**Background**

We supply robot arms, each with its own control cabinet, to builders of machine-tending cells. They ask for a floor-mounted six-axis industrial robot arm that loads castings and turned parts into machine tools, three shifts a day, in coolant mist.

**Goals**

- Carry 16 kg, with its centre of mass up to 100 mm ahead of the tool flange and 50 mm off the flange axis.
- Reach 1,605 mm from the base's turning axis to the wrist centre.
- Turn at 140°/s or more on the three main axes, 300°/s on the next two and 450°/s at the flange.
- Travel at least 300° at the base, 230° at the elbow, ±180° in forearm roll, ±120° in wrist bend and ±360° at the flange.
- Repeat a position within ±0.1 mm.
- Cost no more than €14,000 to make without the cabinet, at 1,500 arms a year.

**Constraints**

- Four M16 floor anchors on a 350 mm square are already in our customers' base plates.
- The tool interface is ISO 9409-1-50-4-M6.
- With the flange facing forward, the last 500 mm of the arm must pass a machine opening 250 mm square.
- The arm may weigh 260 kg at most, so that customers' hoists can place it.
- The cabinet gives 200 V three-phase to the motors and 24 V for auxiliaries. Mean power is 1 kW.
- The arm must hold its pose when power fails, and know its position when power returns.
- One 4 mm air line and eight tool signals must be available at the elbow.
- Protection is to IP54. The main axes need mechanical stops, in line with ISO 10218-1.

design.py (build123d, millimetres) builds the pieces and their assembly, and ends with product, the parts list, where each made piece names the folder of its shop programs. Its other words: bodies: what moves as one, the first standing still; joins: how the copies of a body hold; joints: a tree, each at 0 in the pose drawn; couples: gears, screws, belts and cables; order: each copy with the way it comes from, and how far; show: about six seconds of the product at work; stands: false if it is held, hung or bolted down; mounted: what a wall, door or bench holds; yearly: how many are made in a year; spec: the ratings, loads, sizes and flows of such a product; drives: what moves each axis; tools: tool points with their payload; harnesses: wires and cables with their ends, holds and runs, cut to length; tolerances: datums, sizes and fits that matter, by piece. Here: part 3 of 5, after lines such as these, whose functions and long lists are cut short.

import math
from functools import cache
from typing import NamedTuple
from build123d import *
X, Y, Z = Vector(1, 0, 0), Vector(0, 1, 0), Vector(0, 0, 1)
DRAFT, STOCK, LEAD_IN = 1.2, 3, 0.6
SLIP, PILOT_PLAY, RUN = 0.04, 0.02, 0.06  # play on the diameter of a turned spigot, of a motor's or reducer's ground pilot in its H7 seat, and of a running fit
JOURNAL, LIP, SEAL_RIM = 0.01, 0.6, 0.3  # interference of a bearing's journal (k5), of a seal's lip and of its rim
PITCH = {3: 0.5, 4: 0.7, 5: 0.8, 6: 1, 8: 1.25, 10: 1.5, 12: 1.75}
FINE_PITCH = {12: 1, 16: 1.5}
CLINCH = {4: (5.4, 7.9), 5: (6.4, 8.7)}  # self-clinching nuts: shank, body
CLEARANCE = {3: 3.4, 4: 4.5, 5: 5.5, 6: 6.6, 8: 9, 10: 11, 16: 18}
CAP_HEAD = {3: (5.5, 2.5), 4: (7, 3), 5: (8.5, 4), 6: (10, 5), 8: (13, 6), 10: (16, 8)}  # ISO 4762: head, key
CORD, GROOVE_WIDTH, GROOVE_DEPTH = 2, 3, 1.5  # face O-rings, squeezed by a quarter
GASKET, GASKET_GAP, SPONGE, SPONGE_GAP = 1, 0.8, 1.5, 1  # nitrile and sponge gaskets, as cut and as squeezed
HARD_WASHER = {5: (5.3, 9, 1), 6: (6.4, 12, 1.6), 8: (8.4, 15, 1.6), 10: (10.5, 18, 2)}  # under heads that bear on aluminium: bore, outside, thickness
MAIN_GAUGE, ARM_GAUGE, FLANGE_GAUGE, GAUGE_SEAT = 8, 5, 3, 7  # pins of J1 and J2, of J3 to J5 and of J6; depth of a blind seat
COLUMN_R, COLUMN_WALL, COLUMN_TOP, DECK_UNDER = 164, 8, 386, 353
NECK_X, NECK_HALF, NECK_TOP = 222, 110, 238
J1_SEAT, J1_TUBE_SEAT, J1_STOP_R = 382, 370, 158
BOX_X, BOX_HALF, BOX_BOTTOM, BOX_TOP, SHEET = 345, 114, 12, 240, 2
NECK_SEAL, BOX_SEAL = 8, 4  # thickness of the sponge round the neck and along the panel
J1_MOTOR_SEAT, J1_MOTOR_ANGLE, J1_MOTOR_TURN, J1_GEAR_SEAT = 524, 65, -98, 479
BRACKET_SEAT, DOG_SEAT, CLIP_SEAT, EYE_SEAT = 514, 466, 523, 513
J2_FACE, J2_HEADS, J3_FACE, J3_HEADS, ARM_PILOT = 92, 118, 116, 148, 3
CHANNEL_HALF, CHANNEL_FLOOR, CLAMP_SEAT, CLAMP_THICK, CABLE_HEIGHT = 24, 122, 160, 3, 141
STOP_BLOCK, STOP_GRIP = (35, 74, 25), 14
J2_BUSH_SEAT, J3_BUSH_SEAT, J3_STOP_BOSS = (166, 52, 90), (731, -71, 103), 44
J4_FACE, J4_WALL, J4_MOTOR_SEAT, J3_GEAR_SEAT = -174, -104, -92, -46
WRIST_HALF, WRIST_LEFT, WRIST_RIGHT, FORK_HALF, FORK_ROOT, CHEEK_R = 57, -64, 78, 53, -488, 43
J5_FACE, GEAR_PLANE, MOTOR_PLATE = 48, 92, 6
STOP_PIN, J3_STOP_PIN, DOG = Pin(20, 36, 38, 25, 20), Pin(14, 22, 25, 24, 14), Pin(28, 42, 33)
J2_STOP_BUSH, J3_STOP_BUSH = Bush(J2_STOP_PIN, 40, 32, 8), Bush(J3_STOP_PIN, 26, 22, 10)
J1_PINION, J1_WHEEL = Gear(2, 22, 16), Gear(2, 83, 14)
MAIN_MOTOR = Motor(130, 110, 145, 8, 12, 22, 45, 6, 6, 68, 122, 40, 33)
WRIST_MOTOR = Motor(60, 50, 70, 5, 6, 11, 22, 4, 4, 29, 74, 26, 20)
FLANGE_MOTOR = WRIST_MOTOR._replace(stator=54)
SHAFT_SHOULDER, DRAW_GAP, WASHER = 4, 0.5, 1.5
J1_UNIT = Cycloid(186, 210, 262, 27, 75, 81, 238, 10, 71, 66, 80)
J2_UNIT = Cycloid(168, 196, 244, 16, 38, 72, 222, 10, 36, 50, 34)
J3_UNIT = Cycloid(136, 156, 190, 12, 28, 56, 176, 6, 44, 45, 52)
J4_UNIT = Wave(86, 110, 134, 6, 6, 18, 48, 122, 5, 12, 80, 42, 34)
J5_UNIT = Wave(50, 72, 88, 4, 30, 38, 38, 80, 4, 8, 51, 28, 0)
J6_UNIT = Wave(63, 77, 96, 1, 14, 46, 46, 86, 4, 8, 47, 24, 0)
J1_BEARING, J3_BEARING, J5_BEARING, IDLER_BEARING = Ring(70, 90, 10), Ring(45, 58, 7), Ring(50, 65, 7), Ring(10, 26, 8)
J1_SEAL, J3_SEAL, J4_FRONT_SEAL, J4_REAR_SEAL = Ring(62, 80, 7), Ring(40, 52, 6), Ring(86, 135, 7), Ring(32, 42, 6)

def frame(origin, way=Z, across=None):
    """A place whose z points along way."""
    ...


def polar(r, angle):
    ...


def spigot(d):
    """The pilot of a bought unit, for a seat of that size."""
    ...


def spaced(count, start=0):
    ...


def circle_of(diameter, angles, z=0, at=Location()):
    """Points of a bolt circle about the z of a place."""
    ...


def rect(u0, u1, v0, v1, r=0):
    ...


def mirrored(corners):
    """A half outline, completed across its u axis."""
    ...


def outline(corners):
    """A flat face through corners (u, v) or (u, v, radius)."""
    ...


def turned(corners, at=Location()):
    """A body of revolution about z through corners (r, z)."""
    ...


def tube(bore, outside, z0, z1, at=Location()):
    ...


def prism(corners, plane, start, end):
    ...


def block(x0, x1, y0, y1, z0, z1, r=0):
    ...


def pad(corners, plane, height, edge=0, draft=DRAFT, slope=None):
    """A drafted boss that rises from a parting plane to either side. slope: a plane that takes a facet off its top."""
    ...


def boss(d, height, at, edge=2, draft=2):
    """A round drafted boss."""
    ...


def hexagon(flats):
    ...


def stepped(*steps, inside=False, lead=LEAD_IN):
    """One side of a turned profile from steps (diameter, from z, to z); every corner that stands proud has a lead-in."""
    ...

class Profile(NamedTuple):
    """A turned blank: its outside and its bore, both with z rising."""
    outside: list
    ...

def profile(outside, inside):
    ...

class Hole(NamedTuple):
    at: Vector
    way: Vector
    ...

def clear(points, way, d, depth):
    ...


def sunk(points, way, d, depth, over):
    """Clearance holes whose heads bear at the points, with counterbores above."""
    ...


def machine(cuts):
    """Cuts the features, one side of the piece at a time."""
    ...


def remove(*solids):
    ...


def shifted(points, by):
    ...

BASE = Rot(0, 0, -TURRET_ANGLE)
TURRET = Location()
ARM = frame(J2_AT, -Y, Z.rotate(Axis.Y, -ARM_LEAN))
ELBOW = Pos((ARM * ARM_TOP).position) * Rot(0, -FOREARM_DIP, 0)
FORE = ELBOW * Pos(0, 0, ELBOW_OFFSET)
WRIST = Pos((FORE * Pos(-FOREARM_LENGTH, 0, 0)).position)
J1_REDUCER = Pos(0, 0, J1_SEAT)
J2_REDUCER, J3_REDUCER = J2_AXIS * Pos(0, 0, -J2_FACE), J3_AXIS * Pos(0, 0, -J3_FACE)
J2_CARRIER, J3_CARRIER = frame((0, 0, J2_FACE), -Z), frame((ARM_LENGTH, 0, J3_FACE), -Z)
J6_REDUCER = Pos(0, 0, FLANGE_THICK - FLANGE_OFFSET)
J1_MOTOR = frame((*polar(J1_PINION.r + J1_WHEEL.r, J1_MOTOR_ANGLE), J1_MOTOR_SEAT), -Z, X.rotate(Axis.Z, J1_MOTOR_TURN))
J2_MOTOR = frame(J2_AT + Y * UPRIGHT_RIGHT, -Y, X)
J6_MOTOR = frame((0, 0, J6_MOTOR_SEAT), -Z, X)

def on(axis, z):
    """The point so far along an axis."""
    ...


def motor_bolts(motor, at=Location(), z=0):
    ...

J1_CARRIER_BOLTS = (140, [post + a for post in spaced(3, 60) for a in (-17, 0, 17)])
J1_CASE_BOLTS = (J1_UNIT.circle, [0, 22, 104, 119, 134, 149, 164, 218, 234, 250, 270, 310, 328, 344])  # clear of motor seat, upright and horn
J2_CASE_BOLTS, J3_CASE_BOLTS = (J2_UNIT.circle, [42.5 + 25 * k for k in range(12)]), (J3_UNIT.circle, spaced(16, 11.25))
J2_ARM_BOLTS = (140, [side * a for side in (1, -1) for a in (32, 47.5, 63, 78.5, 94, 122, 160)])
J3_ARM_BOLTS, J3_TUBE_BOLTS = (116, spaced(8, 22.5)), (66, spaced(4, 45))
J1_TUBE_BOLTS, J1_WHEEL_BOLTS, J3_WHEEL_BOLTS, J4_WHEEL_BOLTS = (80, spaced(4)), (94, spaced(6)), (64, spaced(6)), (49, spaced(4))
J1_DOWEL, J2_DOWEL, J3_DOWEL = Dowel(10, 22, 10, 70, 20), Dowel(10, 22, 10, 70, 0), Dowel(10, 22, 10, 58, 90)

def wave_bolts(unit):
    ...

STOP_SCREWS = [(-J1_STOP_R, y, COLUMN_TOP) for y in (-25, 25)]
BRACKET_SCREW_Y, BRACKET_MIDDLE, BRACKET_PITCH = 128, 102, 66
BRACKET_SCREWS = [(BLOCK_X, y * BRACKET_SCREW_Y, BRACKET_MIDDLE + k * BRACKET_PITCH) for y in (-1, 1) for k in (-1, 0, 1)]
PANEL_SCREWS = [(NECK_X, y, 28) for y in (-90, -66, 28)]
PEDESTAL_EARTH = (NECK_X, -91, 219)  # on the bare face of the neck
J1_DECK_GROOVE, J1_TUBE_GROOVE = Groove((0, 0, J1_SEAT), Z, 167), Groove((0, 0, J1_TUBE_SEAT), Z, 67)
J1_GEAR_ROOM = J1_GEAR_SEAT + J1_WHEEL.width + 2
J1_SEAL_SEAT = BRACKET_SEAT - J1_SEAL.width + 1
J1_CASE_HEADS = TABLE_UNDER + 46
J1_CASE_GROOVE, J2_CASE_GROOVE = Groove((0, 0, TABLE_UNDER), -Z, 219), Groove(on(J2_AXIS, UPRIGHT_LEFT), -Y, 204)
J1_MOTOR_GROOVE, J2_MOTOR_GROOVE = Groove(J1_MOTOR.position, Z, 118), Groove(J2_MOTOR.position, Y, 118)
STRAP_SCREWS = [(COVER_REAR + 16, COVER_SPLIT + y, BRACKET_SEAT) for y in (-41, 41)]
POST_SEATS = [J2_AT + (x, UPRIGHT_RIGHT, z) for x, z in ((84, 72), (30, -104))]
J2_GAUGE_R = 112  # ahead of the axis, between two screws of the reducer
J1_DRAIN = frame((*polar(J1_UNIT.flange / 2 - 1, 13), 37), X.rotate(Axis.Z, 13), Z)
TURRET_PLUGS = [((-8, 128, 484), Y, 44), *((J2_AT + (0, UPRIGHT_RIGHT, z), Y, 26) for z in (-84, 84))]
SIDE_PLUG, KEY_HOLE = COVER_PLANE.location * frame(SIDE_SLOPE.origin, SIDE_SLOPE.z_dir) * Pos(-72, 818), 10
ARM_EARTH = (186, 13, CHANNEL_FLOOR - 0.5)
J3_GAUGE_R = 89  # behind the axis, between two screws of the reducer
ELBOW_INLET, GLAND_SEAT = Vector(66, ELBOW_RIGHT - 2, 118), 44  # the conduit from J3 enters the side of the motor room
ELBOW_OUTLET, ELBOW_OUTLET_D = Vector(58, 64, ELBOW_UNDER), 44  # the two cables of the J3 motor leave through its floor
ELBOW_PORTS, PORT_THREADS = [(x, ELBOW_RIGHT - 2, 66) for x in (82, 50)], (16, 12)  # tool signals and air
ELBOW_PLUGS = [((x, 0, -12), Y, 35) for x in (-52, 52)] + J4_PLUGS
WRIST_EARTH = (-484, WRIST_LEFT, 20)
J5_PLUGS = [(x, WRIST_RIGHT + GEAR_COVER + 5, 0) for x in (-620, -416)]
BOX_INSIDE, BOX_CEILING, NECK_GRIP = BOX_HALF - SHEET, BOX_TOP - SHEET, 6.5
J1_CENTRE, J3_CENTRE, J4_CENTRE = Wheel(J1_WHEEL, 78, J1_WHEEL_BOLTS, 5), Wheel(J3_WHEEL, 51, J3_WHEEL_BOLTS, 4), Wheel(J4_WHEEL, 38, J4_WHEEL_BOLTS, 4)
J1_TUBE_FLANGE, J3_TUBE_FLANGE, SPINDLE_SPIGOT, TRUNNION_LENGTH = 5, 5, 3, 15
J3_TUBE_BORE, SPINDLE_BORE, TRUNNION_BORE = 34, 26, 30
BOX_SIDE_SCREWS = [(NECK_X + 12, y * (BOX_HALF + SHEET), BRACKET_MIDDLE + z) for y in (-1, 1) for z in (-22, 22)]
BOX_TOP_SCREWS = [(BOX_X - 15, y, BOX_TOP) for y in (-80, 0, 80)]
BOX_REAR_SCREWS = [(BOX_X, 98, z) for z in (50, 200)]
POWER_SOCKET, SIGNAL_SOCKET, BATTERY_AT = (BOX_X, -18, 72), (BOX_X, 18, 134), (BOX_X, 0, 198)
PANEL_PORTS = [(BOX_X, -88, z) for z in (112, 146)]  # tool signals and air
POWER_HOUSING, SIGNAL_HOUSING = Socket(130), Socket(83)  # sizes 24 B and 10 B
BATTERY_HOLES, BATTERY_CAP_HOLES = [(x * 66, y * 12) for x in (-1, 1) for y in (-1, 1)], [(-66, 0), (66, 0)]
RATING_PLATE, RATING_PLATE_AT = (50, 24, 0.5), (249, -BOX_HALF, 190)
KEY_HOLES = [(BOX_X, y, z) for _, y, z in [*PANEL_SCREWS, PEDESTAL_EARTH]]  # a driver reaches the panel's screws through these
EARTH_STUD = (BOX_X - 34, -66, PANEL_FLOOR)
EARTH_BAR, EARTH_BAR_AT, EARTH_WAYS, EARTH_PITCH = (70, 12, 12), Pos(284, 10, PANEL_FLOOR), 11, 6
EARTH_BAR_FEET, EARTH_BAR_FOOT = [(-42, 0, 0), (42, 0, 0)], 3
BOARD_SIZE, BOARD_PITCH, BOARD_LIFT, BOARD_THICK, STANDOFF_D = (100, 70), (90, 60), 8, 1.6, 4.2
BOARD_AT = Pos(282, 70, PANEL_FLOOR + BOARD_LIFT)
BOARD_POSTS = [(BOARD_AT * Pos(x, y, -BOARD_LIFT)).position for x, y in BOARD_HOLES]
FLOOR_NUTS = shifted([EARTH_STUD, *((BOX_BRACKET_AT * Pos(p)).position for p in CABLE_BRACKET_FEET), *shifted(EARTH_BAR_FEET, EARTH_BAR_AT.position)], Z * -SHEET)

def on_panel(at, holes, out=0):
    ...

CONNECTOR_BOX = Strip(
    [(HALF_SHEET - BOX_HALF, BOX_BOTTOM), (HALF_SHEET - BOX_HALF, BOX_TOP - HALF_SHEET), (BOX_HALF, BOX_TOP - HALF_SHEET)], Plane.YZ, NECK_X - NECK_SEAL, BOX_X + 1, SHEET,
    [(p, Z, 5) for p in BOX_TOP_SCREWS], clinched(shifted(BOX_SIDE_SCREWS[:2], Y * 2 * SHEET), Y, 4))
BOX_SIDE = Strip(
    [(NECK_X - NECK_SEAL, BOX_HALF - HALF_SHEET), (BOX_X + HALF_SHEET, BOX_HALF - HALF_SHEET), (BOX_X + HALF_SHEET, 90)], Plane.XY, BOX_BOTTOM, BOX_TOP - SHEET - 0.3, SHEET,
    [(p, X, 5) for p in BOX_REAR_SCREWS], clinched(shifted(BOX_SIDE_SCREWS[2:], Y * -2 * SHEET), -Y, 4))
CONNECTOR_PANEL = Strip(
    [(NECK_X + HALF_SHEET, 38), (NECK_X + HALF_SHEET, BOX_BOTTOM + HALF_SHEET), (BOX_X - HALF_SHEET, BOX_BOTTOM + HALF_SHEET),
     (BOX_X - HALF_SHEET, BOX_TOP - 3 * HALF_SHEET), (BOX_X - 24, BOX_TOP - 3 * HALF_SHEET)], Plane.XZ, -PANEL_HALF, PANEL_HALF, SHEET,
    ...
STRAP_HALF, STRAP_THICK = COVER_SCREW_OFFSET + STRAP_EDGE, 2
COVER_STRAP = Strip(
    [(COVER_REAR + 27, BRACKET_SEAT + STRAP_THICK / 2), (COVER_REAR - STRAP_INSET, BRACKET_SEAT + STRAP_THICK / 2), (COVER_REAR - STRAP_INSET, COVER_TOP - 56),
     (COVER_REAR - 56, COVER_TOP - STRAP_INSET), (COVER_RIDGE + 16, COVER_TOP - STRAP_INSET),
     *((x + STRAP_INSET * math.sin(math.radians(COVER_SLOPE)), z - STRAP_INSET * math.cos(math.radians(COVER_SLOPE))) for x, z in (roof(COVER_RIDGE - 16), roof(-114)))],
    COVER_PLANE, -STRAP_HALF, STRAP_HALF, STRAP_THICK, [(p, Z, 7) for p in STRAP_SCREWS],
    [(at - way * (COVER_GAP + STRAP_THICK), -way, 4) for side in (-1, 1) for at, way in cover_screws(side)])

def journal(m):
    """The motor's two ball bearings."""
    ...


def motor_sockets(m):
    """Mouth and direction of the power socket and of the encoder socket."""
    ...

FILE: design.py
def socket_boss(m, k):
    at, way = motor_sockets(m)[k]
    return tube(0, (26 if m is MAIN_MOTOR else 22, 16)[k], -14, 0, frame(at, way)) if m.side > 60 else block(at.X - 12, at.X + 4.5, at.Y - 7, at.Y + 7, at.Z, at.Z + (14, 7)[k])


def motor_stator(m):
    half, seat = m.side / 2, journal(m)
    nick = m.circle / 2 * math.sqrt(0.5) - CAP_HEAD[m.bolt][0] / 2 - 1
    with BuildPart() as part:
        add(block(-half, half, -half, half, -m.stator, 0))
        add(tube(0, m.circle + 2 * m.bolt + 2, -m.stator, 0), mode=Mode.INTERSECT)
        for angle in spaced(4):
            remove(Rot(0, 0, angle) * block(nick, m.side, nick, m.side, -m.stator, -m.flange, m.bolt * 0.8))
        add(turned([(0, 0), (spigot(m.pilot) / 2, 0), *stepped((spigot(m.pilot), 0, 3))[2:], (0, 3)]))
        add(socket_boss(m, 0))
        remove(tube(0, m.rotor + 1, seat.width + 3 - m.stator, -seat.width - 3), tube(0, seat.outside, 2 - m.stator, -2), tube(0, seat.bore + 1, -m.stator, 3))
        machine(clear(motor_bolts(m), Z, m.bolt, m.flange))
    return part.part


def motor_bearing(m):
    seat = journal(m)
    return tube(seat.bore + RUN, seat.outside, 0, seat.width)


def keyed_shaft(m, at=Location()):
    """A shaft end with its parallel key and the thread for the draw screw."""
    with BuildPart() as part:
        add(turned([(0, SHAFT_SHOULDER), (m.shaft / 2, SHAFT_SHOULDER), *stepped((m.shaft, 0, m.reach))[2:], (0, m.reach)]))
        add(block(0, m.shaft / 2 + m.key / 2 - 0.5, -m.key / 2, m.key / 2, SHAFT_SHOULDER + 2, m.reach - 2))
        remove(tube(0, m.draw, m.reach - 3 * m.draw, m.reach))
    return at * part.part


def motor_rotor(m):
    seat, rear = journal(m), -m.stator - m.brake
    with BuildPart() as part:
        add(tube(0, seat.bore, rear + 3, SHAFT_SHOULDER))
        add(tube(0, seat.bore + 3, seat.width + 2.05 - m.stator, -seat.width - 2.05))
        add(tube(0, m.rotor, seat.width + 8 - m.stator, -seat.width - 8))  # magnets
        add(tube(0, 0.62 * m.side, -m.stator - 7, -m.stator - 3))  # brake disc
        add(tube(0, 8, rear - 8, rear + 3))
        add(tube(0, 0.45 * m.side, rear - 9, rear - 8))  # code disc
        add(keyed_shaft(m))
    return part.part


def motor_brake(m):
    rear = -m.stator - m.brake
    return tube(journal(m).bore + 3, 0.86 * m.side, rear, -m.stator) - tube(0, 0.62 * m.side + 3, -m.stator - 7.3, -m.stator - 2.7)


def motor_encoder(m):
    front, r = -m.stator - m.brake, 0.36 * m.side
    with BuildPart() as part:
        add(turned([(0, front), (r, front), (r, front - m.encoder, 5), (0, front - m.encoder)]))
        add(socket_boss(m, 1))
        remove(tube(0, 0.45 * m.side + 4, front - 11, front))
    return part.part


# ================================================================ Bought cycloidal reducers (output face on z = 0)
ECCENTRIC, PINS, PLANET_WIDTH, MAIN_BEARING = 1.2, 40, 7, 9


def cycloid_rooms(u):
    """Diameters of the journals and of the bearing seats, and where the discs begin and end."""
    middle = u.width * 0.58
    return u.output - 6, u.pilot - 8, round(middle - u.width / 6), round(middle + u.width / 6)


def sector(r0, r1, half_angle, z0, z1, angle):
    with BuildPart() as part:
        revolve(Plane.XZ * outline(rect(r0, r1, z0, z1)), Axis.Z, 2 * half_angle)
    return Rot(0, 0, angle - half_angle) * part.part


def cycloid_case(u, bolts, threaded):
    shaft, seat, z0, z1 = cycloid_rooms(u)
    front = min(u.flange_from, z0 - MAIN_BEARING - 7)
    with BuildPart() as part:
        add(profile([(spigot(u.pilot), front, u.flange_from), (u.flange, u.flange_from, u.flange_to), (spigot(u.pilot), u.flange_to, u.width)], [(seat, front, u.width)]).solid())
        add(tube(shaft + 10, seat + 1, z0, z1))
        with Locations((0, 0, (z0 + z1) / 2)), PolarLocations(shaft / 2 + 5, PINS):
            Cylinder(2.5, z1 - z0)
        add([tube(0, u.bolt if threaded else CLEARANCE[u.bolt], u.flange_to - (24 if threaded else 40), u.flange_to, Pos(p)) for p in circle_of(*bolts)], mode=Mode.SUBTRACT)
    return part.part


def cycloid_carrier(u, cuts):
    shaft, _, z0, z1 = cycloid_rooms(u)
    with BuildPart() as part:
        add(turned([*stepped((spigot(u.output), 0, z0 - MAIN_BEARING))[:2], (spigot(u.output) / 2, z0 - MAIN_BEARING - 0.05), (shaft / 2, z0 - MAIN_BEARING - 0.05), (shaft / 2, z0), (0, z0), (0, 0)]))
        add(tube(0, shaft, z1, u.width))
        add(tube(0, u.output, z1 + MAIN_BEARING + 0.05, u.width))
        for angle in spaced(3, 60):
            add(sector(u.hollow / 2 + 14, shaft / 2 - 10, 24, z0, z1, angle))
        add([tube(0, 12, z0 - 2, u.width, Pos(p)) for p in circle_of(2 * u.cranks, spaced(3))], mode=Mode.SUBTRACT)
        add(cuts, mode=Mode.SUBTRACT)
    return part.part


def cycloid_disc(u):
    shaft, _, z0, z1 = cycloid_rooms(u)
    thick, step = (z1 - z0) / 2 - 0.5, 360 / (PINS - 1) / 4
    rim = [Vector(*polar(shaft / 2 + ECCENTRIC * (0, 1, 0, -1)[k % 4], k * step)) for k in range(4 * PINS - 3)]
    with BuildPart() as part:
        extrude(Face(Wire([Edge.make_three_point_arc(*rim[k:k + 3]) for k in range(0, len(rim) - 1, 2)])), thick, Z)
        add([tube(0, u.hollow + 6, 0, thick), *(tube(0, 22, 0, thick, Pos(p)) for p in circle_of(2 * u.cranks, spaced(3))),
             *(sector(u.hollow / 2 + 12, shaft / 2 - 8, 28, 0, thick, angle) for angle in spaced(3, 60))], mode=Mode.SUBTRACT)
    return part.part


def cycloid_crank(u):
    """A crankshaft with two opposed eccentrics, and its planet gear at the pitch circle."""
    _, _, z0, z1 = cycloid_rooms(u)
    with BuildPart() as part:
        add(tube(0, 12, z0 - 2, u.width + 1))
        add(tube(0, 22, z0 + 0.1, (z0 + z1) / 2, Pos(ECCENTRIC, 0)))
        add(tube(0, 22, (z0 + z1) / 2, z1 - 0.1, Pos(-ECCENTRIC, 0)))
        add(tube(0, 2 * u.cranks - u.sun - 0.3, u.width + 1, u.width + 1 + PLANET_WIDTH))
    return part.part


def cycloid_bearing(u):
    shaft, seat, _, _ = cycloid_rooms(u)
    return tube(shaft + RUN, seat, 0, MAIN_BEARING)


def cycloid_seal(u):
    _, seat, z0, _ = cycloid_rooms(u)
    return tube(u.output - 3 * LIP, seat, z0 - MAIN_BEARING - 6, z0 - MAIN_BEARING - 1)


def input_sleeve(u, centre, bearing, tube_d, seat):
    """The hollow sun gear, with a flange for the centre gear at seat and a journal at each end."""
    top = seat + centre.gear.width + 2
    with BuildPart() as part:
        add(Profile(stepped((bearing.bore, u.width - bearing.width, u.width), (bearing.bore + 4, u.width, u.width + 1), (u.sun, u.width + 1, u.width + 9), (centre.bolts[0] + 2.5 * centre.bolt, u.width + 9, seat),
                            (spigot(centre.bore), seat, top - 1), (bearing.bore + 4, top - 1, top), (bearing.bore + JOURNAL, top, top + bearing.width), lead=0.3),
                    [(tube_d / 2 + 0.7, u.width - bearing.width), (tube_d / 2 + 0.7, top + bearing.width)]).solid())
        add([tube(0, centre.bolt, u.width + 9, seat, Pos(p)) for p in circle_of(*centre.bolts)], mode=Mode.SUBTRACT)
    return part.part


def threaded_holes(bolts, d, z0, z1):
    return [tube(0, d, z0, z1, Pos(p)) for p in circle_of(*bolts)]


J1_CARRIER_GRIP, CARRIER_THREAD = 65, 20


def make_j1_reducer_case():
    return cycloid_case(J1_UNIT, J1_CASE_BOLTS, True) - [tube(0, 18, 0, 3, J1_DRAIN), tube(0, 8, -12, 0, J1_DRAIN), tube(0, 6, -40, 0, J1_DRAIN)]


def make_j2_reducer_case():
    return cycloid_case(J2_UNIT, J2_CASE_BOLTS, False) - tube(0, MAIN_GAUGE + 2, 0, J2_UNIT.width, Pos(-J2_GAUGE_R, 0))


def make_j3_reducer_case():
    return cycloid_case(J3_UNIT, J3_CASE_BOLTS, False) - tube(0, ARM_GAUGE + 2, 0, J3_UNIT.width, Pos(J3_GAUGE_R, 0))


def make_j1_reducer_carrier():
    u = J1_UNIT
    return cycloid_carrier(u, [tube(0, u.hollow, 0, u.width), tube(0, J1_BEARING.outside, u.width - J1_BEARING.width, u.width), tube(0, 82, u.width - 11, u.width), J1_DOWEL.room,
                               *(c.solid() for c in sunk(circle_of(*J1_CARRIER_BOLTS, J1_CARRIER_GRIP), Z, 10, J1_CARRIER_GRIP, 20))])


def make_j2_reducer_carrier():
    return cycloid_carrier(J2_UNIT, [tube(0, J2_UNIT.hollow, 20, J2_UNIT.width), J2_DOWEL.room, *threaded_holes(J2_ARM_BOLTS, 10, 0, CARRIER_THREAD)])


def make_j3_reducer_carrier():
    u = J3_UNIT
    return cycloid_carrier(u, [tube(0, u.hollow, 0, u.width), tube(0, J3_BEARING.outside, u.width - J3_BEARING.width, u.width), tube(0, 53, u.width - 8, u.width), J3_DOWEL.room,
                               *threaded_holes(J3_ARM_BOLTS, 10, 0, CARRIER_THREAD)])


def make_j1_reducer_seal():
    r, lip = J1_UNIT.flange / 2, (J1_UNIT.output - LIP) / 2
    return turned([(lip, 12), (r + 2, 12, 4), (r + 2, J1_UNIT.flange_from, 1.5), (J1_UNIT.pilot / 2, J1_UNIT.flange_from), (J1_UNIT.pilot / 2, 16.9), (lip, 16.9)])


def keyed_bore(m, at=Location()):
    return at * (tube(0, m.shaft + 0.02, 0, 60) + block(0, m.shaft / 2 + m.key / 2 - 0.2, -m.key / 2, m.key / 2, 0, 60))


def make_j2_reducer_input_gear():
    return tube(0, J2_UNIT.sun, SHAFT_SHOULDER, MAIN_MOTOR.reach + DRAW_GAP) - keyed_bore(MAIN_MOTOR)


# ================================================================ Bought strain-wave units (output face on z = 0)
HUB, ROLLERS = 16, (8, 14)

def wave_case(u, output_seal=None):
    steps = [(spigot(u.body), u.start, u.flange_from), (u.flange, u.flange_from, u.flange_to), (spigot(u.body), u.flange_to, u.length)]
    if u is J6_UNIT:
        steps.append((spigot(FLANGE_MOTOR.pilot), u.length, u.length + 3))
    steps = [s for s in steps if s[2] > s[1]]
    with BuildPart() as part:
        add(turned([*stepped(*steps), (0, steps[-1][2]), (0, u.start)]))
        remove(tube(0, u.output + 1, 0, HUB + 1), tube(0, u.output + 10, *ROLLERS), tube(0, u.cup + 4, HUB, u.length - 15),
               tube(0, u.cup + 0.2, HUB, u.length - 7), tube(0, u.cup - 1 if u is J6_UNIT else u.journal + RUN, 0, 60))
        if output_seal:
            remove(tube(0, output_seal.outside, 0, u.start + output_seal.width))
        machine(clear(circle_of(*wave_bolts(u), u.flange_to), Z, u.bolt, u.flange_to - u.flange_from))
        if u is J6_UNIT:  # the gauge's other pin goes into the pin hole of the tool flange
            machine([Hole((u.circle / 2, 0, u.flange_from), -Z, FLANGE_GAUGE, 5, "ream")])
    return part.part


def wave_bearing(u):
    return tube(u.output - 6 + RUN, u.output + 10, *ROLLERS)


def wave_output(u, bolts, d, recess, dowel):
    """The inner ring of the crossed roller bearing with the flexspline's cup."""
    with BuildPart() as part:
        add(turned([*stepped((spigot(u.output), 0, HUB)), (u.hollow / 2, HUB), (u.hollow / 2, 0)]))
        add(tube(u.cup - 1.6, u.cup, HUB - 1, u.length - 8))
        remove(tube(u.output - 6, u.output + 1, ROLLERS[0] - 0.03, ROLLERS[1] + 0.03), dowel.room)
        add(threaded_holes(bolts, d, 0, 13) + ([tube(0, recess, 0, SPINDLE_SPIGOT + GROOVE_DEPTH)] if recess else []), mode=Mode.SUBTRACT)
    return part.part


def wave_plug(u, end):
    return tube(u.hollow, u.cup - 1.6 - RUN, u.length - 15, u.length - 7.05) + tube(u.hollow, u.journal, u.length - 8, end)


J4_GEAR_SEAT = J4_MOTOR_SEAT - WRIST_MOTOR.reach - J4_FACE
J5_INPUT = Pos(0, 0, WRIST_RIGHT - J5_FACE)
J6_INPUT = J6_REDUCER.inverse() * J6_MOTOR


def make_j4_wave_generator():
    with BuildPart() as part:
        add(wave_plug(J4_UNIT, J4_GEAR_SEAT))
        add(tube(J4_UNIT.hollow, 58, J4_UNIT.length + 0.1, J4_GEAR_SEAT))
        add(tube(J4_UNIT.hollow, spigot(J4_CENTRE.bore), J4_GEAR_SEAT, J4_GEAR_SEAT + 6))
        add(threaded_holes(J4_WHEEL_BOLTS, 4, J4_GEAR_SEAT - 10, J4_GEAR_SEAT), mode=Mode.SUBTRACT)
    return part.part


def make_j5_wave_generator():
    return wave_plug(J5_UNIT, J5_INPUT.position.Z + SHAFT_SHOULDER) + tube(0, 10, HUB + 0.05, 30) + keyed_shaft(WRIST_MOTOR, J5_INPUT)


def make_j6_wave_generator():
    with BuildPart() as part:
        add(wave_plug(J6_UNIT, J6_INPUT.position.Z - SHAFT_SHOULDER))
        remove(keyed_bore(FLANGE_MOTOR, J6_INPUT), tube(0, 18, FLANGE_MOTOR.reach + DRAW_GAP, 60, J6_INPUT))
    return part.part


# ================================================================ Standard parts
def inner_ring(b):
    return profile([(b.bore + (b.outside - b.bore) * 0.32, 0, b.width)], [(b.bore, 0, b.width)]).solid() + tube(b.bore + 1, (b.bore + b.outside) / 2, b.width * 0.3, b.width * 0.7)


def outer_ring(b):
    return tube(b.bore + (b.outside - b.bore) * 0.32 + RUN, b.outside, 0, b.width) - [
        tube(0, (b.bore + b.outside) / 2 + RUN, b.width * 0.3 - 0.03, b.width * 0.7 + 0.03),
        *(tube(0, b.outside - (b.outside - b.bore) * 0.3, z, z + 0.3) for z in (0, b.width - 0.3))]


def lip_seal(s):
    """Its open side, toward +z, faces the grease."""
    r, rim, wall = (s.bore - LIP) / 2, (s.outside + SEAL_RIM) / 2, 1.5
    return turned([(r, 0), (rim, 0), (rim, s.width), (rim - wall, s.width), (rim - wall, wall), (r + wall, wall), (r + wall, s.width - 1), (r, s.width - 1)])


def o_ring(groove):
    return Solid.make_torus(groove.d / 2, CORD / 2)


@cache
def screw(standard, d, length):
    """ISO 4762 cap screw or ISO 7380 button screw."""
    head, key = CAP_HEAD[d]
    high = d if standard == "ISO4762" else 0.55 * d
    crown = [(head / 2, 0), (head / 2, 0.9 * d), (head / 2 - 0.09 * d, d)] if standard == "ISO4762" else [(0.95 * d, 0), (0.95 * d, 0.1 * d), (0.78 * d, 0.35 * d), (0.42 * d, high)]
    with BuildPart() as part:
        add(turned([(0, -length), (0.4 * d, -length), (d / 2, 0.1 * d - length), (d / 2, 0), *crown, (0, high)]))
        remove(prism(hexagon(key if standard == "ISO4762" else 0.6 * d), Plane.XY, 0.45 * high, high))
    return part.part


def draw_washer(m):
    return tube(CLEARANCE[m.draw], m.shaft + 5, 0, WASHER)


def grease_plug():
    return tube(0, 8, -10, 0) + tube(0, 15, 0, 1.5) + prism(hexagon(12), Plane.XY, 1.5, 6)


def buffer_sleeve(pin):
    return tube(pin.d - 1, pin.buffer, pin.free - pin.cushion, pin.free)


def hard_washer(d):
    bore, outside, thick = HARD_WASHER[d]
    return tube(bore, outside, 0, thick)


def rating_plate():
    length, width, thick = RATING_PLATE
    return block(-length / 2, length / 2, -width / 2, width / 2, 0, thick, 4)


def clinch_nut(d):
    shank, body = CLINCH[d]
    return tube(d, shank, -0.9, 0) + tube(d, body, 0, 2)


SERRATED, SLEEVE_LENGTH, SLEEVE_FLANGE, CUSHION = 0.6, 5, 1, 2
RING_LUG, SPRING_WASHER = 0.8, 1.2


def serrated_washer(d):
    return tube(d + 0.3, 2 * d, 0, SERRATED)


def spring_washer():
    """DIN 6796, pressed flat."""
    return tube(5.3, 11, 0, SPRING_WASHER)


def earth_bar():
    length, width, height = EARTH_BAR
    with BuildPart() as part:
        add(block(EARTH_BAR_FEET[0][0] - 6, EARTH_BAR_FEET[1][0] + 6, -width / 2, width / 2, 0, EARTH_BAR_FOOT, 2))
        add(block(-length / 2, length / 2, -width / 2, width / 2, 0, height))
        machine(clear(EARTH_BAR_FEET, -Z, 5, EARTH_BAR_FOOT))
        with Locations((0, 0, height)), GridLocations(EARTH_PITCH, 0, EARTH_WAYS, 1):
            Cylinder(2, 16, mode=Mode.SUBTRACT)
    return part.part


def cover_sleeve():
    """Takes a screw's preload past the plastic."""
    return tube(4.3, 6, 0, SLEEVE_LENGTH) + tube(4.3, 12, SLEEVE_LENGTH, SLEEVE_LENGTH + SLEEVE_FLANGE)


class Clip(NamedTuple):
    """A lined, hinged P-clamp, screwed down open and shut by hand on its ratchet. Its screw stands on the origin, and its eye lies along x, so far to the side and so high."""
    bore: float
    side: float
    high: float

    @property
    def eye(self):
        return Pos(0, self.side, self.high)


CLIP_TAB, CONDUIT, CONDUIT_BORE = 2, 31, 23
CONDUIT_TURN = 156  # how far the conduit behind the elbow follows J3
BASE_CLIP, ARM_CLIP, ELBOW_CLIP, OUTLET_CLIP = Clip(19, 24, 15), Clip(16, 20, 18), Clip(CONDUIT, 36, 16), Clip(CONDUIT, 48, 18)
WRIST_CLIP, CHEEK_CLIP = Clip(9.5, 16, 7.5), Clip(6.5, 14, 15)
BLOCK_TILT = 12  # the cable blocks lead the conduit up toward the hubs


def p_clip(c):
    eye = frame(c.eye.position, X)
    with BuildPart() as part:
        add(block(-7, 7, -7, c.side, 0, CLIP_TAB))
        add(block(-7, 7, c.side - CLIP_TAB, c.side, 0, c.high))
        add(tube(0, c.bore + 3.5, -7, 7, eye))
        add(block(-5, 5, c.side - 3, c.side + 3, c.high, c.high + c.bore / 2 + 4))  # ratchet
        remove(tube(0, c.bore, -7, 7, eye), tube(0, CLEARANCE[5], 0, CLIP_TAB))
    return part.part


def cable_block():
    return block(-12, 12, -21, 21, CHANNEL_FLOOR, CLAMP_SEAT + 1) - tube(0, OUTLET_CLIP.bore, -20, 20, frame((0, 0, CABLE_HEIGHT), X.rotate(Axis.Y, BLOCK_TILT)))


BUSH_BEND, BUSH_CUFF, GLAND_LENGTH, GLAND_CUFF, WIRE_WAY = 30, 14, 24, 20, 28
MOTOR_CABLE, ENCODER_CABLE = 8, 3.5
GROMMET_WAYS = {"J3 power": (6, 11, MOTOR_CABLE), "J3 encoder": (-12, 10, ENCODER_CABLE)}  # x, y and the jacket that it closes on


def cable_bush():
    """An elbow that sits in the J3 tube and takes the conduit's end in its cuff, which opens toward -x."""
    cuff = frame((-BUSH_BEND, 0, BUSH_BEND), -X)
    with BuildPart() as part:
        with BuildSketch():
            Circle(CONDUIT / 2 + 3)
            Circle(WIRE_WAY / 2, mode=Mode.SUBTRACT)
        revolve(axis=Axis((-BUSH_BEND, 0, 0), -Y), revolution_arc=90)
        add(turned([(WIRE_WAY / 2, -10), *stepped((J3_TUBE_BORE + 0.6, -10, 0), (46, 0, 4)), (CONDUIT / 2, 4), (CONDUIT / 2, 0), (WIRE_WAY / 2, 0)]))
        add(tube(CONDUIT, CONDUIT + 11, 0, BUSH_CUFF, cuff))
    return part.part


def conduit_gland(throat):
    floor = GLAND_LENGTH - GLAND_CUFF
    return profile([(GLAND_SEAT + 0.6, -8, 0), (GLAND_SEAT + 6, 0, GLAND_LENGTH)], [(throat, -8, floor), (CONDUIT - 0.8, floor, GLAND_LENGTH)]).solid()


def elbow_conduit():
    """From the back of the J3 drum along its axis, and round into the side of the motor room; z lies on J3, x toward the inlet. Drawn without its ribs"""
    span, floor = math.hypot(ELBOW_INLET.X, ELBOW_INLET.Z), GLAND_LENGTH - GLAND_CUFF
    with BuildPart() as part:
        with BuildSketch(Plane.XY.offset(CONDUIT_TURN)):
            Circle(CONDUIT / 2)
            Circle(CONDUIT_BORE / 2, mode=Mode.SUBTRACT)
        revolve(axis=Axis((span / 2, 0, CONDUIT_TURN), Y), revolution_arc=180)
        for x, seat in ((0, STOCK), (span, ELBOW_INLET.Y)):
            add(tube(CONDUIT_BORE, CONDUIT, seat + floor, CONDUIT_TURN, Pos(x, 0)))
    return part.part


def elbow_grommet():
    return tube(0, ELBOW_OUTLET_D + 0.6, -3.5, 3.5) - [tube(0, d - 0.2, -4, 4, Pos(x, y)) for x, y, d in GROMMET_WAYS.values()]


SOCKET_FLANGE, SOCKET_HEIGHT, HOOD_HEIGHT, HOOD_GLAND, BULKHEAD_LENGTH = 4, 28, 52, 30, 13


def latches(size):
    return [(x * (size.half - 16.5), side) for x in (-1, 1) for side in (-1, 1)]


def latch_pins(size):
    return [tube(0, 5, 19, 25, frame((x, 0, 7), Y * side)) for x, side in latches(size)]


def socket_housing(size):
    with BuildPart() as part:
        add(block(-size.half - 10, size.half + 10, -21.5, 21.5, 0, SOCKET_FLANGE, 4))
        add(block(-size.half, size.half, -21.5, 21.5, 0, SOCKET_HEIGHT, 5))
        for x, y in latches(size):  # locking levers
            add(prism(rect(x - 6, x + 6, 10, SOCKET_HEIGHT + 14, 5), Plane.XZ, *sorted((-y * 21.4, -y * 23.5))))
        remove(block(-size.insert, size.insert, -17, 17, 0, SOCKET_HEIGHT, 3), socket_insert(size), *(Pos(0, 0, SOCKET_HEIGHT) * pin for pin in latch_pins(size)))
        machine(clear([(x, y, SOCKET_FLANGE) for x, y in size.holes], Z, 4, SOCKET_FLANGE))
    return part.part


def socket_insert(size):
    return block(-size.insert, size.insert, -17, 17, -4, SOCKET_HEIGHT - 4, 3) + block(-size.insert - 2, size.insert + 2, -12, 12, 14, 18)


def plug_hood(size):
    with BuildPart() as part:
        add(pad(rect(-size.half, size.half, -21.5, 21.5, 11), Plane.XY, HOOD_HEIGHT, 7, 3))
        add(block(0.1 - size.insert, size.insert - 0.1, -16.9, 16.9, -4, 0, 3))
        add(latch_pins(size))
    return part.part


def hood_gland():
    """Its spring grips the lead's screen all round."""
    with BuildPart() as part:
        add(turned([(0, 0), (15, 0), (15, HOOD_GLAND, 3), (0, HOOD_GLAND)]))
        add([prism(hexagon(32), Plane.XY, z0, z1) for z0, z1 in ((0, 7), (13, 24))])
    return part.part


def bulkhead(d, nose, bore):
    """A feed-through for an M12 plug on each side, or an air union."""
    return tube(0, d, -BULKHEAD_LENGTH, 0) + prism(hexagon(d + 3), Plane.XY, 0, 4) + tube(0, nose, 4, 15) - tube(0, bore, -BULKHEAD_LENGTH, 15)


CELL_X, CELL_D, CELL_LENGTH, BATTERY_FLANGE = (-42, -14, 14, 42), 26.2, 50, 3


def battery_case():
    with BuildPart() as part:
        add(block(-72, 72, -19, 19, 0, BATTERY_FLANGE, 5))
        add(block(-58, 58, -16, 16, -CELL_LENGTH, 0, 4))
        add([tube(0, CELL_D + 0.4, BATTERY_FLANGE - CELL_LENGTH, BATTERY_FLANGE, Pos(x, 0)) for x in CELL_X], mode=Mode.SUBTRACT)
        machine(clear([(x, y, BATTERY_FLANGE) for x, y in BATTERY_HOLES + BATTERY_CAP_HOLES], Z, 4, BATTERY_FLANGE))
    return part.part


def battery_cap():
    with BuildPart() as part:
        add(pad(rect(-60, 60, -18, 18, 6), Plane.XY, 8, 3))
        add(block(-72, 72, -6.5, 6.5, 0, BATTERY_FLANGE, 3))
        machine(clear([(x, y, BATTERY_FLANGE) for x, y in BATTERY_CAP_HOLES], Z, 4, BATTERY_FLANGE))
    return part.part


def blanking_plug(hole):
    return tube(0, hole + 0.4, -4, 0) + boss(hole + 5, 2, Location(), 1)


def bulkhead_nut(d):
    return prism(hexagon(d + 3), Plane.XY, 0, 4) - tube(0, d, 0, 4)


def post_stud():
    """ISO 4026 M8 x 25."""
    return turned([(0, -25), *stepped((8, -25, 0))[:2], (4, 0), (0, 0)]) - prism(hexagon(4), Plane.XY, -9.75, 0)


def tie_mount():
    return block(-9.5, 9.5, -9.5, 9.5, 0, 1.5, 2) + block(-4, 4, -4, 4, 0, 4.5) - block(-2, 2, -5, 5, 1.5, 3.2)


def panel_nut():
    """ISO 7040 M5."""
    return prism(hexagon(8), Plane.XY, 0, 4.7) + tube(0, 7.5, 4.7, 6.2) - tube(0, 5, 0, 6.2)


def dowel_pin(d, length):
    return turned([(0, 0), *stepped((d, 0, length), lead=d / 10), (0, length)])


def diamond_pin(d, length, head):
    """Its shank is a p6 press fit; its head is relieved along x, and locates along y only."""
    shank, relief = length - head, mirrored([(0.37 * d, 0), (0, 0.83 * d), (-0.37 * d, 0)])
    blank = turned([(0, 0), *stepped((d + 0.02, 0, shank), (d - 0.01, shank, length), lead=d / 10), (0, length)])
    return blank & (tube(0, d + 1, 0, shank) + prism(relief, Plane.XY, shank, length))


def sun_bearing(b):
    return tube(b.bore + RUN, b.outside, 0, b.width - 0.05)


# ================================================================ Parts list: what each piece is, which body carries it and where
YELLOW, BLACK, STEEL = "#e3c60f paint", "black paint", "steel"
# Lower arm, elbow housing, forearm, wrist housing and tilting body are treated to T6 (yield 180 MPa at least) before they are machined.
ALUMINIUM, GEAR_STEEL, SHAFT_STEEL, SHEET_STEEL = "aluminium A356", "case-hardening steel 16MnCr5", "steel C45", "steel DC01"
STOP_STEEL = "alloy steel 42CrMo4"
LINKS = {"base": BASE, "turret": TURRET, "lower arm": ARM, "elbow": ELBOW, "forearm": FORE, "wrist": WRIST, "flange": WRIST}
PIECES, PLACES, BODIES, JOINS, NUTS = {}, {}, {name: [] for name in LINKS}, [], {}


def enter(name, entry, spots):
    PIECES[name] = entry
    for body, at in spots:
        PLACES.setdefault(name, []).append(at)
        BODIES.setdefault(body, []).append(f"{name}-{len(PLACES[name])}")


def spot(link, at=Location()):
    return link, LINKS[link] * at


def made(name, material, finish, *spots):
    enter(name, {"folder": name.lower().replace(" ", "_"), "material": material, "finish": finish}, spots)


def bought(name, article, finish, grams, *spots, material="steel", **more):
    enter(name, {"bought": article, "finish": finish, "material": material, "grams": grams, **more}, spots)


def with_nuts(name, finish, nuts, *spots):
    for body, at in spots:
        made(name, SHEET_STEEL, finish, (body, at))
        for seat, way, d in nuts:
            label, sheet = f"Clinch nut M{d}", f"{name}-{len(PLACES[name])}"
            enter(label, {"bought": f"CLINCH M{d}"}, [(body, at * frame(seat, way))])
            NUTS.setdefault(sheet, []).append(f"{label}-{len(PLACES[label])}")
            JOINS.append([NUTS[sheet][-1], sheet, "press"])


def screws(name, d, length, body, points, way, at=None, standard="ISO4762"):
    """Cap screws are class 12.9 and button screws 10.9. The earth screws are locked by their washers; all others but the battery cap's go in with medium thread lock."""
    enter(name, {"bought": f"{standard} M{d}x{length}", "finish": "blackened steel"}, [(body, (at or LINKS[body]) * frame(p, way)) for p in points])


def washered(name, d, length, body, points, way):
    """Screws on captive hardened washers."""
    bore, outside, thick = HARD_WASHER[d]
    bought(f"{name} washer", f"hardened washer {bore} x {outside} x {thick}, 300 HV, captive on its screw", "blackened steel", round(0.006 * (outside ** 2 - bore ** 2) * thick, 1),
           *(spot(body, frame(p, way)) for p in points))
    screws(f"{name} screw", d, length, body, shifted(points, way * thick), way)


def clocked(name, link, dowel, body, face):
    bought(name, f"diamond locating pin {dowel.d} x {dowel.length}", STEEL, round(0.005 * dowel.d ** 2 * dowel.length, 1), (body, face * dowel.place))
    JOINS.append([f"{name}-{len(PLACES[name])}", f"{link}-1", "press"])


def stop_pin(name, buffer, pin, socket, place):
    """Its buffer meets the dog or lug 0.4 to 3 degrees past the controller's limits."""
    made(name, STOP_STEEL, "blackened steel", place)
    bought(buffer, f"polyurethane tube {pin.d - 1} x {pin.buffer} x {pin.cushion}, 90 Shore A", "black rubber", round(0.00095 * pin.cushion * (pin.buffer ** 2 - pin.d ** 2)), place, material="TPU")
    copy = f"{name}-{len(PLACES[name])}"
    JOINS.extend([[copy, f"{socket}-1", "press"], [f"{buffer}-1", copy, "press"]])


def arm_stop(axis, name, bush, seat):
    made(f"{axis} stop bush", STOP_STEEL, "blackened steel", spot("lower arm", frame(seat, -Z)))
    JOINS.append([f"{axis} stop bush-1", "Lower arm-1", "press"])
    stop_pin(name, f"{axis} buffer sleeve", bush.pin, f"{axis} stop bush", spot("lower arm", frame(seat, -Z) * Pos(0, 0, -bush.flare)))


def earth_point(link, at, way):
    """On a bare machined face: a serrated washer, the wire's tinned ring lug, and a conical spring washer that follows 0.3 of settling. The screw holds nothing else."""
    seat = frame(at, way)
    bought("Earthing washer", "serrated lock washer DIN 6798 A 5.3", "zinc steel", 0.3, spot(link, seat))
    bought("Earth spring washer", "conical spring washer DIN 6796 5, captive on its screw", "zinc steel", 0.7, spot(link, seat * Pos(0, 0, SERRATED + RING_LUG)))
    screws("Earth screw", 5, 12, link, [on(seat, SERRATED + RING_LUG + SPRING_WASHER)], way)


def flat_seal(name, link, at):
    made(name, "rubber NBR", "black rubber", spot(link, at * Pos(0, 0, (GASKET_GAP - GASKET) / 2)))


def thread(d, start, end, male=False, series=PITCH):
    return {"male": male, "d": d, "pitch": series[d], "from": start, "to": end}


def threads(bolts, d, z0, z1):
    return [thread(d, p + Z * z0, p + Z * z1) for p in circle_of(*bolts)]


def heading(at, way=Z):
    return (at * Pos(way)).position - at.position


def meshed(at, toward, gear=None):
    """A place turned about its z until a gap faces the mate; with gear, until a tooth does."""
    way, run = heading(at), toward.position - at.position
    return frame(at.position, way, (run - way * run.dot(way)).normalized()) * Rot(0, 0, 180 / gear.teeth if gear else 0)


def servo(name, m, article, kilograms, link, at, rotor_body, rotor_at):
    grams, seat = 1000 * kilograms, journal(m)
    bought(f"{name} stator", article, BLACK, 0.56 * grams, spot(link, at))
    bought(f"{name} rotor", article, STEEL, 0.22 * grams, (rotor_body, rotor_at), threads=[thread(m.draw, Z * m.reach, Z * (m.reach - 3 * m.draw))])
    bought(f"{name} bearing", article, STEEL, 0.01 * grams, *(spot(link, at * Pos(0, 0, z)) for z in (-2 - seat.width, 2 - m.stator)))
    bought(f"{name} brake", article, "dark grey paint", 0.17 * grams, spot(link, at))
    bought(f"{name} encoder", article, "#c0281e plastic", 0.03 * grams, spot(link, at), material="PBT-GF30")


def draw_screw(name, m, length, body, at):
    bought(f"{name} draw washer", f"hardened washer {CLEARANCE[m.draw]} x {m.shaft + 5} x {WASHER}", STEEL, m.shaft / 5, (body, at * Pos(0, 0, m.reach + DRAW_GAP)))
    screws(f"{name} draw screw, thread lock", m.draw, length, body, [Z * (m.reach + DRAW_GAP + WASHER)], Z, at, "ISO7380" if m.side == 60 else "ISO4762")


def cycloid(name, u, article, kilograms, case, carrier, case_threads=(), carrier_threads=()):
    grams, (_, _, z0, z1), (body, at) = 1000 * kilograms, cycloid_rooms(u), carrier
    bought(f"{name} case", article, YELLOW if u is J1_UNIT else BLACK, 0.3 * grams, case, threads=list(case_threads))
    bought(f"{name} main bearing", article, STEEL, 0.025 * grams, *((case[0], case[1] * Pos(0, 0, z)) for z in (z0 - MAIN_BEARING, z1)))
    bought(f"{name} seal", article, "black rubber", 0.005 * grams, case, material="rubber NBR")
    bought(f"{name} carrier", article, "blackened steel", 0.45 * grams, carrier, threads=list(carrier_threads))
    bought(f"{name} cycloid disc", article, STEEL, 0.06 * grams, (body, at * Pos(ECCENTRIC, 0, z0 + 0.1)), (body, at * Pos(-ECCENTRIC, 0, (z0 + z1) / 2 + 0.4)))
    bought(f"{name} crankshaft", article, STEEL, 0.012 * grams, *((body, at * Pos(p)) for p in circle_of(2 * u.cranks, spaced(3))))


def wave(name, article, kilograms, case, output, generator, output_threads, generator_threads=()):
    grams = 1000 * kilograms
    bought(f"{name} circular spline", article, "blackened steel", 0.6 * grams, case)
    bought(f"{name} crossed roller bearing", article, STEEL, 0.04 * grams, case)
    bought(f"{name} flexspline", article, STEEL, 0.23 * grams, output, threads=output_threads)
    bought(f"{name} wave generator", article, STEEL, 0.13 * grams, generator, threads=list(generator_threads))


def bearing(name, number, b, grams, inner, outer, at):
    article = f"deep-groove ball bearing {number}, {b.bore} x {b.outside} x {b.width}"
    bought(f"{name} inner ring", article, STEEL, 0.45 * grams, (inner, at))
    bought(f"{name} outer ring", article, STEEL, 0.55 * grams, (outer, at))


def seal(name, s, housing, place):
    bought(name, f"shaft lip seal {s.bore} x {s.outside} x {s.width}", "black rubber", 0.003 * s.outside ** 2, place, material="rubber NBR")
    JOINS.append([f"{name}-1", f"{housing}-1", "press"])


def face_seal(name, link, *grooves):
    enter(name, {"bought": f"ORING {grooves[0].d - CORD}x{CORD}", "material": "rubber NBR"}, [spot(link, g.ring) for g in grooves])


MAIN_SERVO = "AC servo motor 200 V 2.5 kW, 8 N m, 12 A, up to 4000 rpm, with shaft seal, 24 V brake 18 N m and absolute encoder"
ELBOW_SERVO = "AC servo motor 200 V 1.2 kW, 3.8 N m, 6 A, up to 4000 rpm, with shaft seal, 24 V brake 5 N m and absolute encoder"
WRIST_SERVO = "AC servo motor 200 V 0.4 kW, 1.1 N m, 5000 rpm, with shaft seal, 24 V brake 1.3 N m and absolute encoder"
FLANGE_SERVO = "AC servo motor 200 V 0.2 kW, 0.6 N m, 5000 rpm, with shaft seal, 24 V brake 1.3 N m and absolute encoder"
J1_RATIO, J2_RATIO, J3_RATIO, J4_RATIO, J5_RATIO, J6_RATIO = 36.75, 141, 36.57, 50, 80, 50
# The reducers and the J4 front seal are their suppliers' variants for this arm, with flanges and bolt circles of their own.
J1_ARTICLE = f"hollow cycloidal reducer, ratio {J1_RATIO}, 980 N m, with angular-contact main bearings"
J2_ARTICLE = f"cycloidal reducer, ratio {J2_RATIO}, 1078 N m, with angular-contact main bearings"
J3_ARTICLE = f"hollow cycloidal reducer, ratio {J3_RATIO}, 412 N m, with angular-contact main bearings"

# ---------------------------------------------------------------- Pedestal and connector box
made("Pedestal", "cast iron", YELLOW, spot("base"))
made("J1 cable tube", SHAFT_STEEL, "blackened steel", spot("base", Pos(0, 0, J1_TUBE_SEAT)))
screws("J1 tube screw", 5, 12, "base", circle_of(*J1_TUBE_BOLTS, J1_TUBE_SEAT + J1_TUBE_FLANGE), Z)
made("J1 stop block", SHAFT_STEEL, YELLOW, spot("base", Pos(-J1_STOP_R, 0, COLUMN_TOP)))
screws("J1 stop screw", 10, 30, "base", shifted(STOP_SCREWS, Z * STOP_GRIP), Z)
stop_pin("Stop pin", "Buffer sleeve", STOP_PIN, "J1 stop block", spot("base", Pos(-J1_STOP_R, 0, COLUMN_TOP + STOP_BLOCK[2])))
arm_stop("J2", "Stop pin", J2_STOP_BUSH, J2_BUSH_SEAT)
arm_stop("J3", "J3 stop pin", J3_STOP_BUSH, J3_BUSH_SEAT)
with_nuts("Connector panel", YELLOW, CONNECTOR_PANEL.nuts, spot("base"))
with_nuts("Connector box", YELLOW, CONNECTOR_BOX.nuts, spot("base"))
with_nuts("Box side", YELLOW, BOX_SIDE.nuts, spot("base"))
made("Box gasket", "foam", "black rubber", *(spot("base", frame((0, y, 0), -Y)) for y in (BOX_SEAL - BOX_INSIDE, BOX_INSIDE)))  # self-adhesive closed-cell sponge
made("Neck gasket", "foam", "black rubber", spot("base", frame((NECK_X, 0, 0), -X, Z)))
bought("Rating plate", "self-adhesive aluminium rating plate 50 x 24", "aluminium", 2, spot("base", frame(RATING_PLATE_AT, -Y)), material="aluminium 1050-H14")
made("Box bracket", SHEET_STEEL, YELLOW, *(spot("base", Pos(0, 0, BRACKET_MIDDLE) * Rot(turn, 0, 0)) for turn in (0, 180)))
screws("Panel screw", 5, 10, "base", shifted(PANEL_SCREWS, X * SHEET), X)
screws("Box bracket screw", 6, 12, "base", shifted(BRACKET_SCREWS, X * SHEET), X)
screws("Box screw", 4, 8, "base", BOX_SIDE_SCREWS[:2], -Y, standard="ISO7380")
screws("Box screw", 4, 8, "base", BOX_SIDE_SCREWS[2:], Y, standard="ISO7380")
for seats, out in ((BOX_TOP_SCREWS, Z), (shifted(BOX_REAR_SCREWS, X * SHEET), X)):
    bought("Box earthing washer", "serrated lock washer DIN 6798 A 4.3", "zinc steel", 0.2, *(spot("base", frame(p, out)) for p in seats))
    screws("Box screw", 4, 8, "base", shifted(seats, out * SERRATED), out, standard="ISO7380")
POWER_ARTICLE = "heavy-duty modular connector set, size 24 B, 16 contacts 690 V 40 A and 24 contacts 250 V 10 A, first-make last-break PE contact on its frame, with latched screening hood and EMC gland"
SIGNAL_ARTICLE = "heavy-duty connector set, size 10 B, 42 contacts 250 V 10 A, with latched screening hood and EMC gland"
for label, article, size, at in (("Power", POWER_ARTICLE, POWER_HOUSING, frame(POWER_SOCKET, X)), ("Signal", SIGNAL_ARTICLE, SIGNAL_HOUSING, frame(SIGNAL_SOCKET, X))):
    bought(f"{label} socket", article, "dark grey paint", round(1.6 * size.pitch), spot("base", at), material="aluminium A380")
    bought(f"{label} socket insert", article, "grey plastic", round(0.75 * size.pitch), spot("base", at), material="PC V0")
    bought(f"{label} plug hood", article, BLACK, round(2.9 * size.pitch), spot("base", at * Pos(0, 0, SOCKET_HEIGHT)), material="aluminium A380")
    bought(f"{label} cable gland", article, "chrome", 70, spot("base", at * Pos(0, 0, SOCKET_HEIGHT + HOOD_HEIGHT)), material="brass C360")
screws("Socket screw", 4, 10, "base", on_panel(POWER_SOCKET, POWER_HOUSING.holes, SOCKET_FLANGE) + on_panel(SIGNAL_SOCKET, SIGNAL_HOUSING.holes, SOCKET_FLANGE)
       + on_panel(BATTERY_AT, BATTERY_HOLES, BATTERY_FLANGE), X)
BATTERY = frame(BATTERY_AT, X)
bought("Battery case", "panel battery case for 4 C cells, with contacts and cap", "black plastic", 80, spot("base", BATTERY), material="ABS")
bought("Battery cap", "panel battery case for 4 C cells, with contacts and cap", "black plastic", 25, spot("base", BATTERY * Pos(0, 0, BATTERY_FLANGE)), material="ABS")
bought("Backup cell", "alkaline cell LR14 1.5 V", STEEL, 68, *(spot("base", BATTERY * Pos(x, 0, BATTERY_FLANGE - CELL_LENGTH)) for x in CELL_X))
screws("Battery cap screw", 4, 10, "base", on_panel(BATTERY_AT, BATTERY_CAP_HOLES, 2 * BATTERY_FLANGE), X)
bought("Blanking plug", "rubber blanking plug for a 10 mm hole", "black rubber", 0.8, *(spot("base", frame(p, X)) for p in KEY_HOLES), spot("turret", SIDE_PLUG), material="rubber NBR")
for k, (label, article) in enumerate((("Tool signal socket", "screened M12 8-pin panel feed-through, A-coded"), ("Air union", "push-in bulkhead union for 4 mm hose"))):
    size = PORT_THREADS[k]
    bought(label, f"{article}, thread M{size} x {FINE_PITCH[size]}", "chrome", 18, spot("base", frame(PANEL_PORTS[k], X)), spot("elbow", frame(ELBOW_PORTS[k], Y)),
           material="brass C360", threads=[thread(size, Z * 0, Z * -BULKHEAD_LENGTH, True, FINE_PITCH)])
    bought(f"{label} nut", f"lock nut M{size} x {FINE_PITCH[size]}", "chrome", size / 4.5, spot("base", frame(PANEL_PORTS[k], -X) * Pos(0, 0, SHEET)),
           material="brass C360", threads=[thread(size, Z * 0, Z * 4, False, FINE_PITCH)])
made("Encoder board", "FR4", "green", spot("base", BOARD_AT))
enter("Board standoff", {"bought": f"STANDOFF M3x{SHEET + BOARD_LIFT}"}, [spot("base", Pos(p - Z * SHEET)) for p in BOARD_POSTS])
JOINS += [[f"Board standoff-{k}", "Connector panel-1", "press"] for k in range(1, 5)]
screws("Board screw", 3, 6, "base", shifted(BOARD_POSTS, Z * (BOARD_LIFT + BOARD_THICK)), Z)
bought("Panel earthing washer", "serrated lock washer DIN 6798 A 5.3", "zinc steel", 0.3, spot("base", Pos(EARTH_STUD)))
screws("Panel earth screw", 5, 12, "base", shifted([EARTH_STUD], Z * SERRATED), Z)
enter("Panel nut", {"bought": "ISO7040 M5"}, [spot("base", frame(p, -Z)) for p in FLOOR_NUTS])
bought("Earth bar", f"earth bar with {EARTH_WAYS} spring clamps for 0.25 to 4 mm2", "brass", 70, spot("base", EARTH_BAR_AT), material="brass C360")
screws("Earth bar screw", 5, 14, "base", shifted(EARTH_BAR_FEET, Z * EARTH_BAR_FOOT), Z, BASE * EARTH_BAR_AT)
earth_point("base", PEDESTAL_EARTH, X)
earth_point("lower arm", ARM_EARTH, Z)
earth_point("forearm", WRIST_EARTH, -Y)

# ---------------------------------------------------------------- J1
J1_GEAR = meshed(Pos(0, 0, J1_GEAR_SEAT), J1_MOTOR, J1_WHEEL)
J1_SHAFT = meshed(J1_MOTOR, J1_GEAR)
cycloid("J1 reducer", J1_UNIT, J1_ARTICLE, 19.5, spot("turret", J1_REDUCER), spot("base", J1_REDUCER),
        [*threads(J1_CASE_BOLTS, 10, J1_UNIT.flange_to, J1_UNIT.flange_to - 24), thread(8, on(J1_DRAIN, 0), on(J1_DRAIN, -12))])
clocked("Carrier dowel", "Pedestal", J1_DOWEL, *spot("base", J1_REDUCER))
bought("J1 reducer sun sleeve", J1_ARTICLE, STEEL, 580, ("J1 centre", J1_GEAR * Pos(0, 0, J1_SEAT - J1_GEAR_SEAT)), threads=threads(J1_WHEEL_BOLTS, 5, J1_GEAR_SEAT - J1_SEAT, J1_UNIT.width + 9))
bought("J1 reducer sun bearing", J1_ARTICLE, STEEL, 130, spot("base", J1_REDUCER * Pos(0, 0, J1_UNIT.width - J1_BEARING.width)))

screws("J1 carrier screw", 10, 80, "base", circle_of(*J1_CARRIER_BOLTS, J1_SEAT + J1_CARRIER_GRIP), Z)
made("J1 centre gear", GEAR_STEEL, STEEL, ("J1 centre", J1_GEAR))
screws("J1 gear screw", 5, 16, "J1 centre", circle_of(*J1_WHEEL_BOLTS, J1_CENTRE.grip), Z, J1_GEAR)
bearing("J1 centre bearing", "6814 C3", J1_BEARING, 130, "J1 centre", "turret", Pos(0, 0, J1_GEAR_ROOM))
made("Turret", "ductile iron", YELLOW, spot("turret"))
screws("J1 case screw", 10, 65, "turret", circle_of(*J1_CASE_BOLTS, J1_CASE_HEADS), Z)
made("J1 stop dog", STOP_STEEL, "blackened steel", spot("turret", frame((J1_STOP_R, 0, DOG_SEAT), -Z)))
seal("J1 tube seal", J1_SEAL, "Turret", spot("turret", frame((0, 0, J1_SEAL_SEAT + J1_SEAL.width), -Z)))
face_seal("J1 tube O-ring", "base", J1_TUBE_GROOVE)
face_seal("J1 carrier O-ring", "base", J1_DECK_GROOVE)
face_seal("J1 case O-ring", "turret", J1_CASE_GROOVE)
face_seal("Main motor O-ring", "turret", J1_MOTOR_GROOVE, J2_MOTOR_GROOVE)
servo("Main motor", MAIN_MOTOR, MAIN_SERVO, 10.5, "turret", J1_MOTOR, "J1 rotor", J1_SHAFT)
made("J1 pinion", GEAR_STEEL, STEEL, ("J1 rotor", J1_SHAFT))
draw_screw("Main", MAIN_MOTOR, 16, "J1 rotor", J1_SHAFT)
screws("J1 motor screw", 8, 25, "turret", motor_bolts(MAIN_MOTOR, J1_MOTOR, -MAIN_MOTOR.flange), Z)
bought("Grease plug", "sealing plug M8 x 10 with bonded washer", "zinc steel", 9, *(spot("turret", frame(at, way)) for at, way, _ in TURRET_PLUGS),
       *(spot("elbow", frame(at, way)) for at, way, _ in ELBOW_PLUGS), *(spot("forearm", frame(p, Y)) for p in shifted(J5_PLUGS, Y * GASKET_GAP)),
       spot("turret", J1_REDUCER * J1_DRAIN), threads=[thread(8, Z * 0, Z * -10, True)])

# ---------------------------------------------------------------- J2
cycloid("J2 reducer", J2_UNIT, J2_ARTICLE, 16, spot("turret", J2_REDUCER), spot("lower arm", J2_CARRIER), (), threads(J2_ARM_BOLTS, 10, 0, CARRIER_THREAD))
face_seal("J2 case O-ring", "turret", J2_CASE_GROOVE)
screws("J2 case screw", 10, 40, "turret", circle_of(*J2_CASE_BOLTS, J2_UNIT.flange_from, J2_REDUCER), -Y)
servo("Main motor", MAIN_MOTOR, MAIN_SERVO, 10.5, "turret", J2_MOTOR, "J2 rotor", J2_MOTOR)
bought("J2 reducer input gear", J2_ARTICLE, STEEL, 170, ("J2 rotor", J2_MOTOR))
draw_screw("Main", MAIN_MOTOR, 16, "J2 rotor", J2_MOTOR)
screws("J2 motor screw", 8, 25, "turret", motor_bolts(MAIN_MOTOR, J2_MOTOR, -MAIN_MOTOR.flange), Y)
made("Lower arm", ALUMINIUM, YELLOW, spot("lower arm"))
clocked("Carrier dowel", "Lower arm", J2_DOWEL, *spot("lower arm", J2_CARRIER))
washered("J2 arm", 10, 45, "lower arm", circle_of(*J2_ARM_BOLTS, J2_HEADS), Z)
with_nuts("Cover strap", "zinc steel", COVER_STRAP.nuts, spot("turret"))
screws("Strap screw", 6, 12, "turret", shifted(STRAP_SCREWS, Z * STRAP_THICK), Z)
enter("Post stud", {"bought": "ISO4026 M8x25"}, [spot("turret", frame(p + Y * 12.5, Y)) for p in POST_SEATS])
made("Cover post", SHAFT_STEEL, "zinc steel", *(spot("turret", frame(p, Y)) for p in POST_SEATS))
made("Turret hood", "ABS", YELLOW, spot("turret"))
made("Turret side cover", "ABS", YELLOW, spot("turret"))
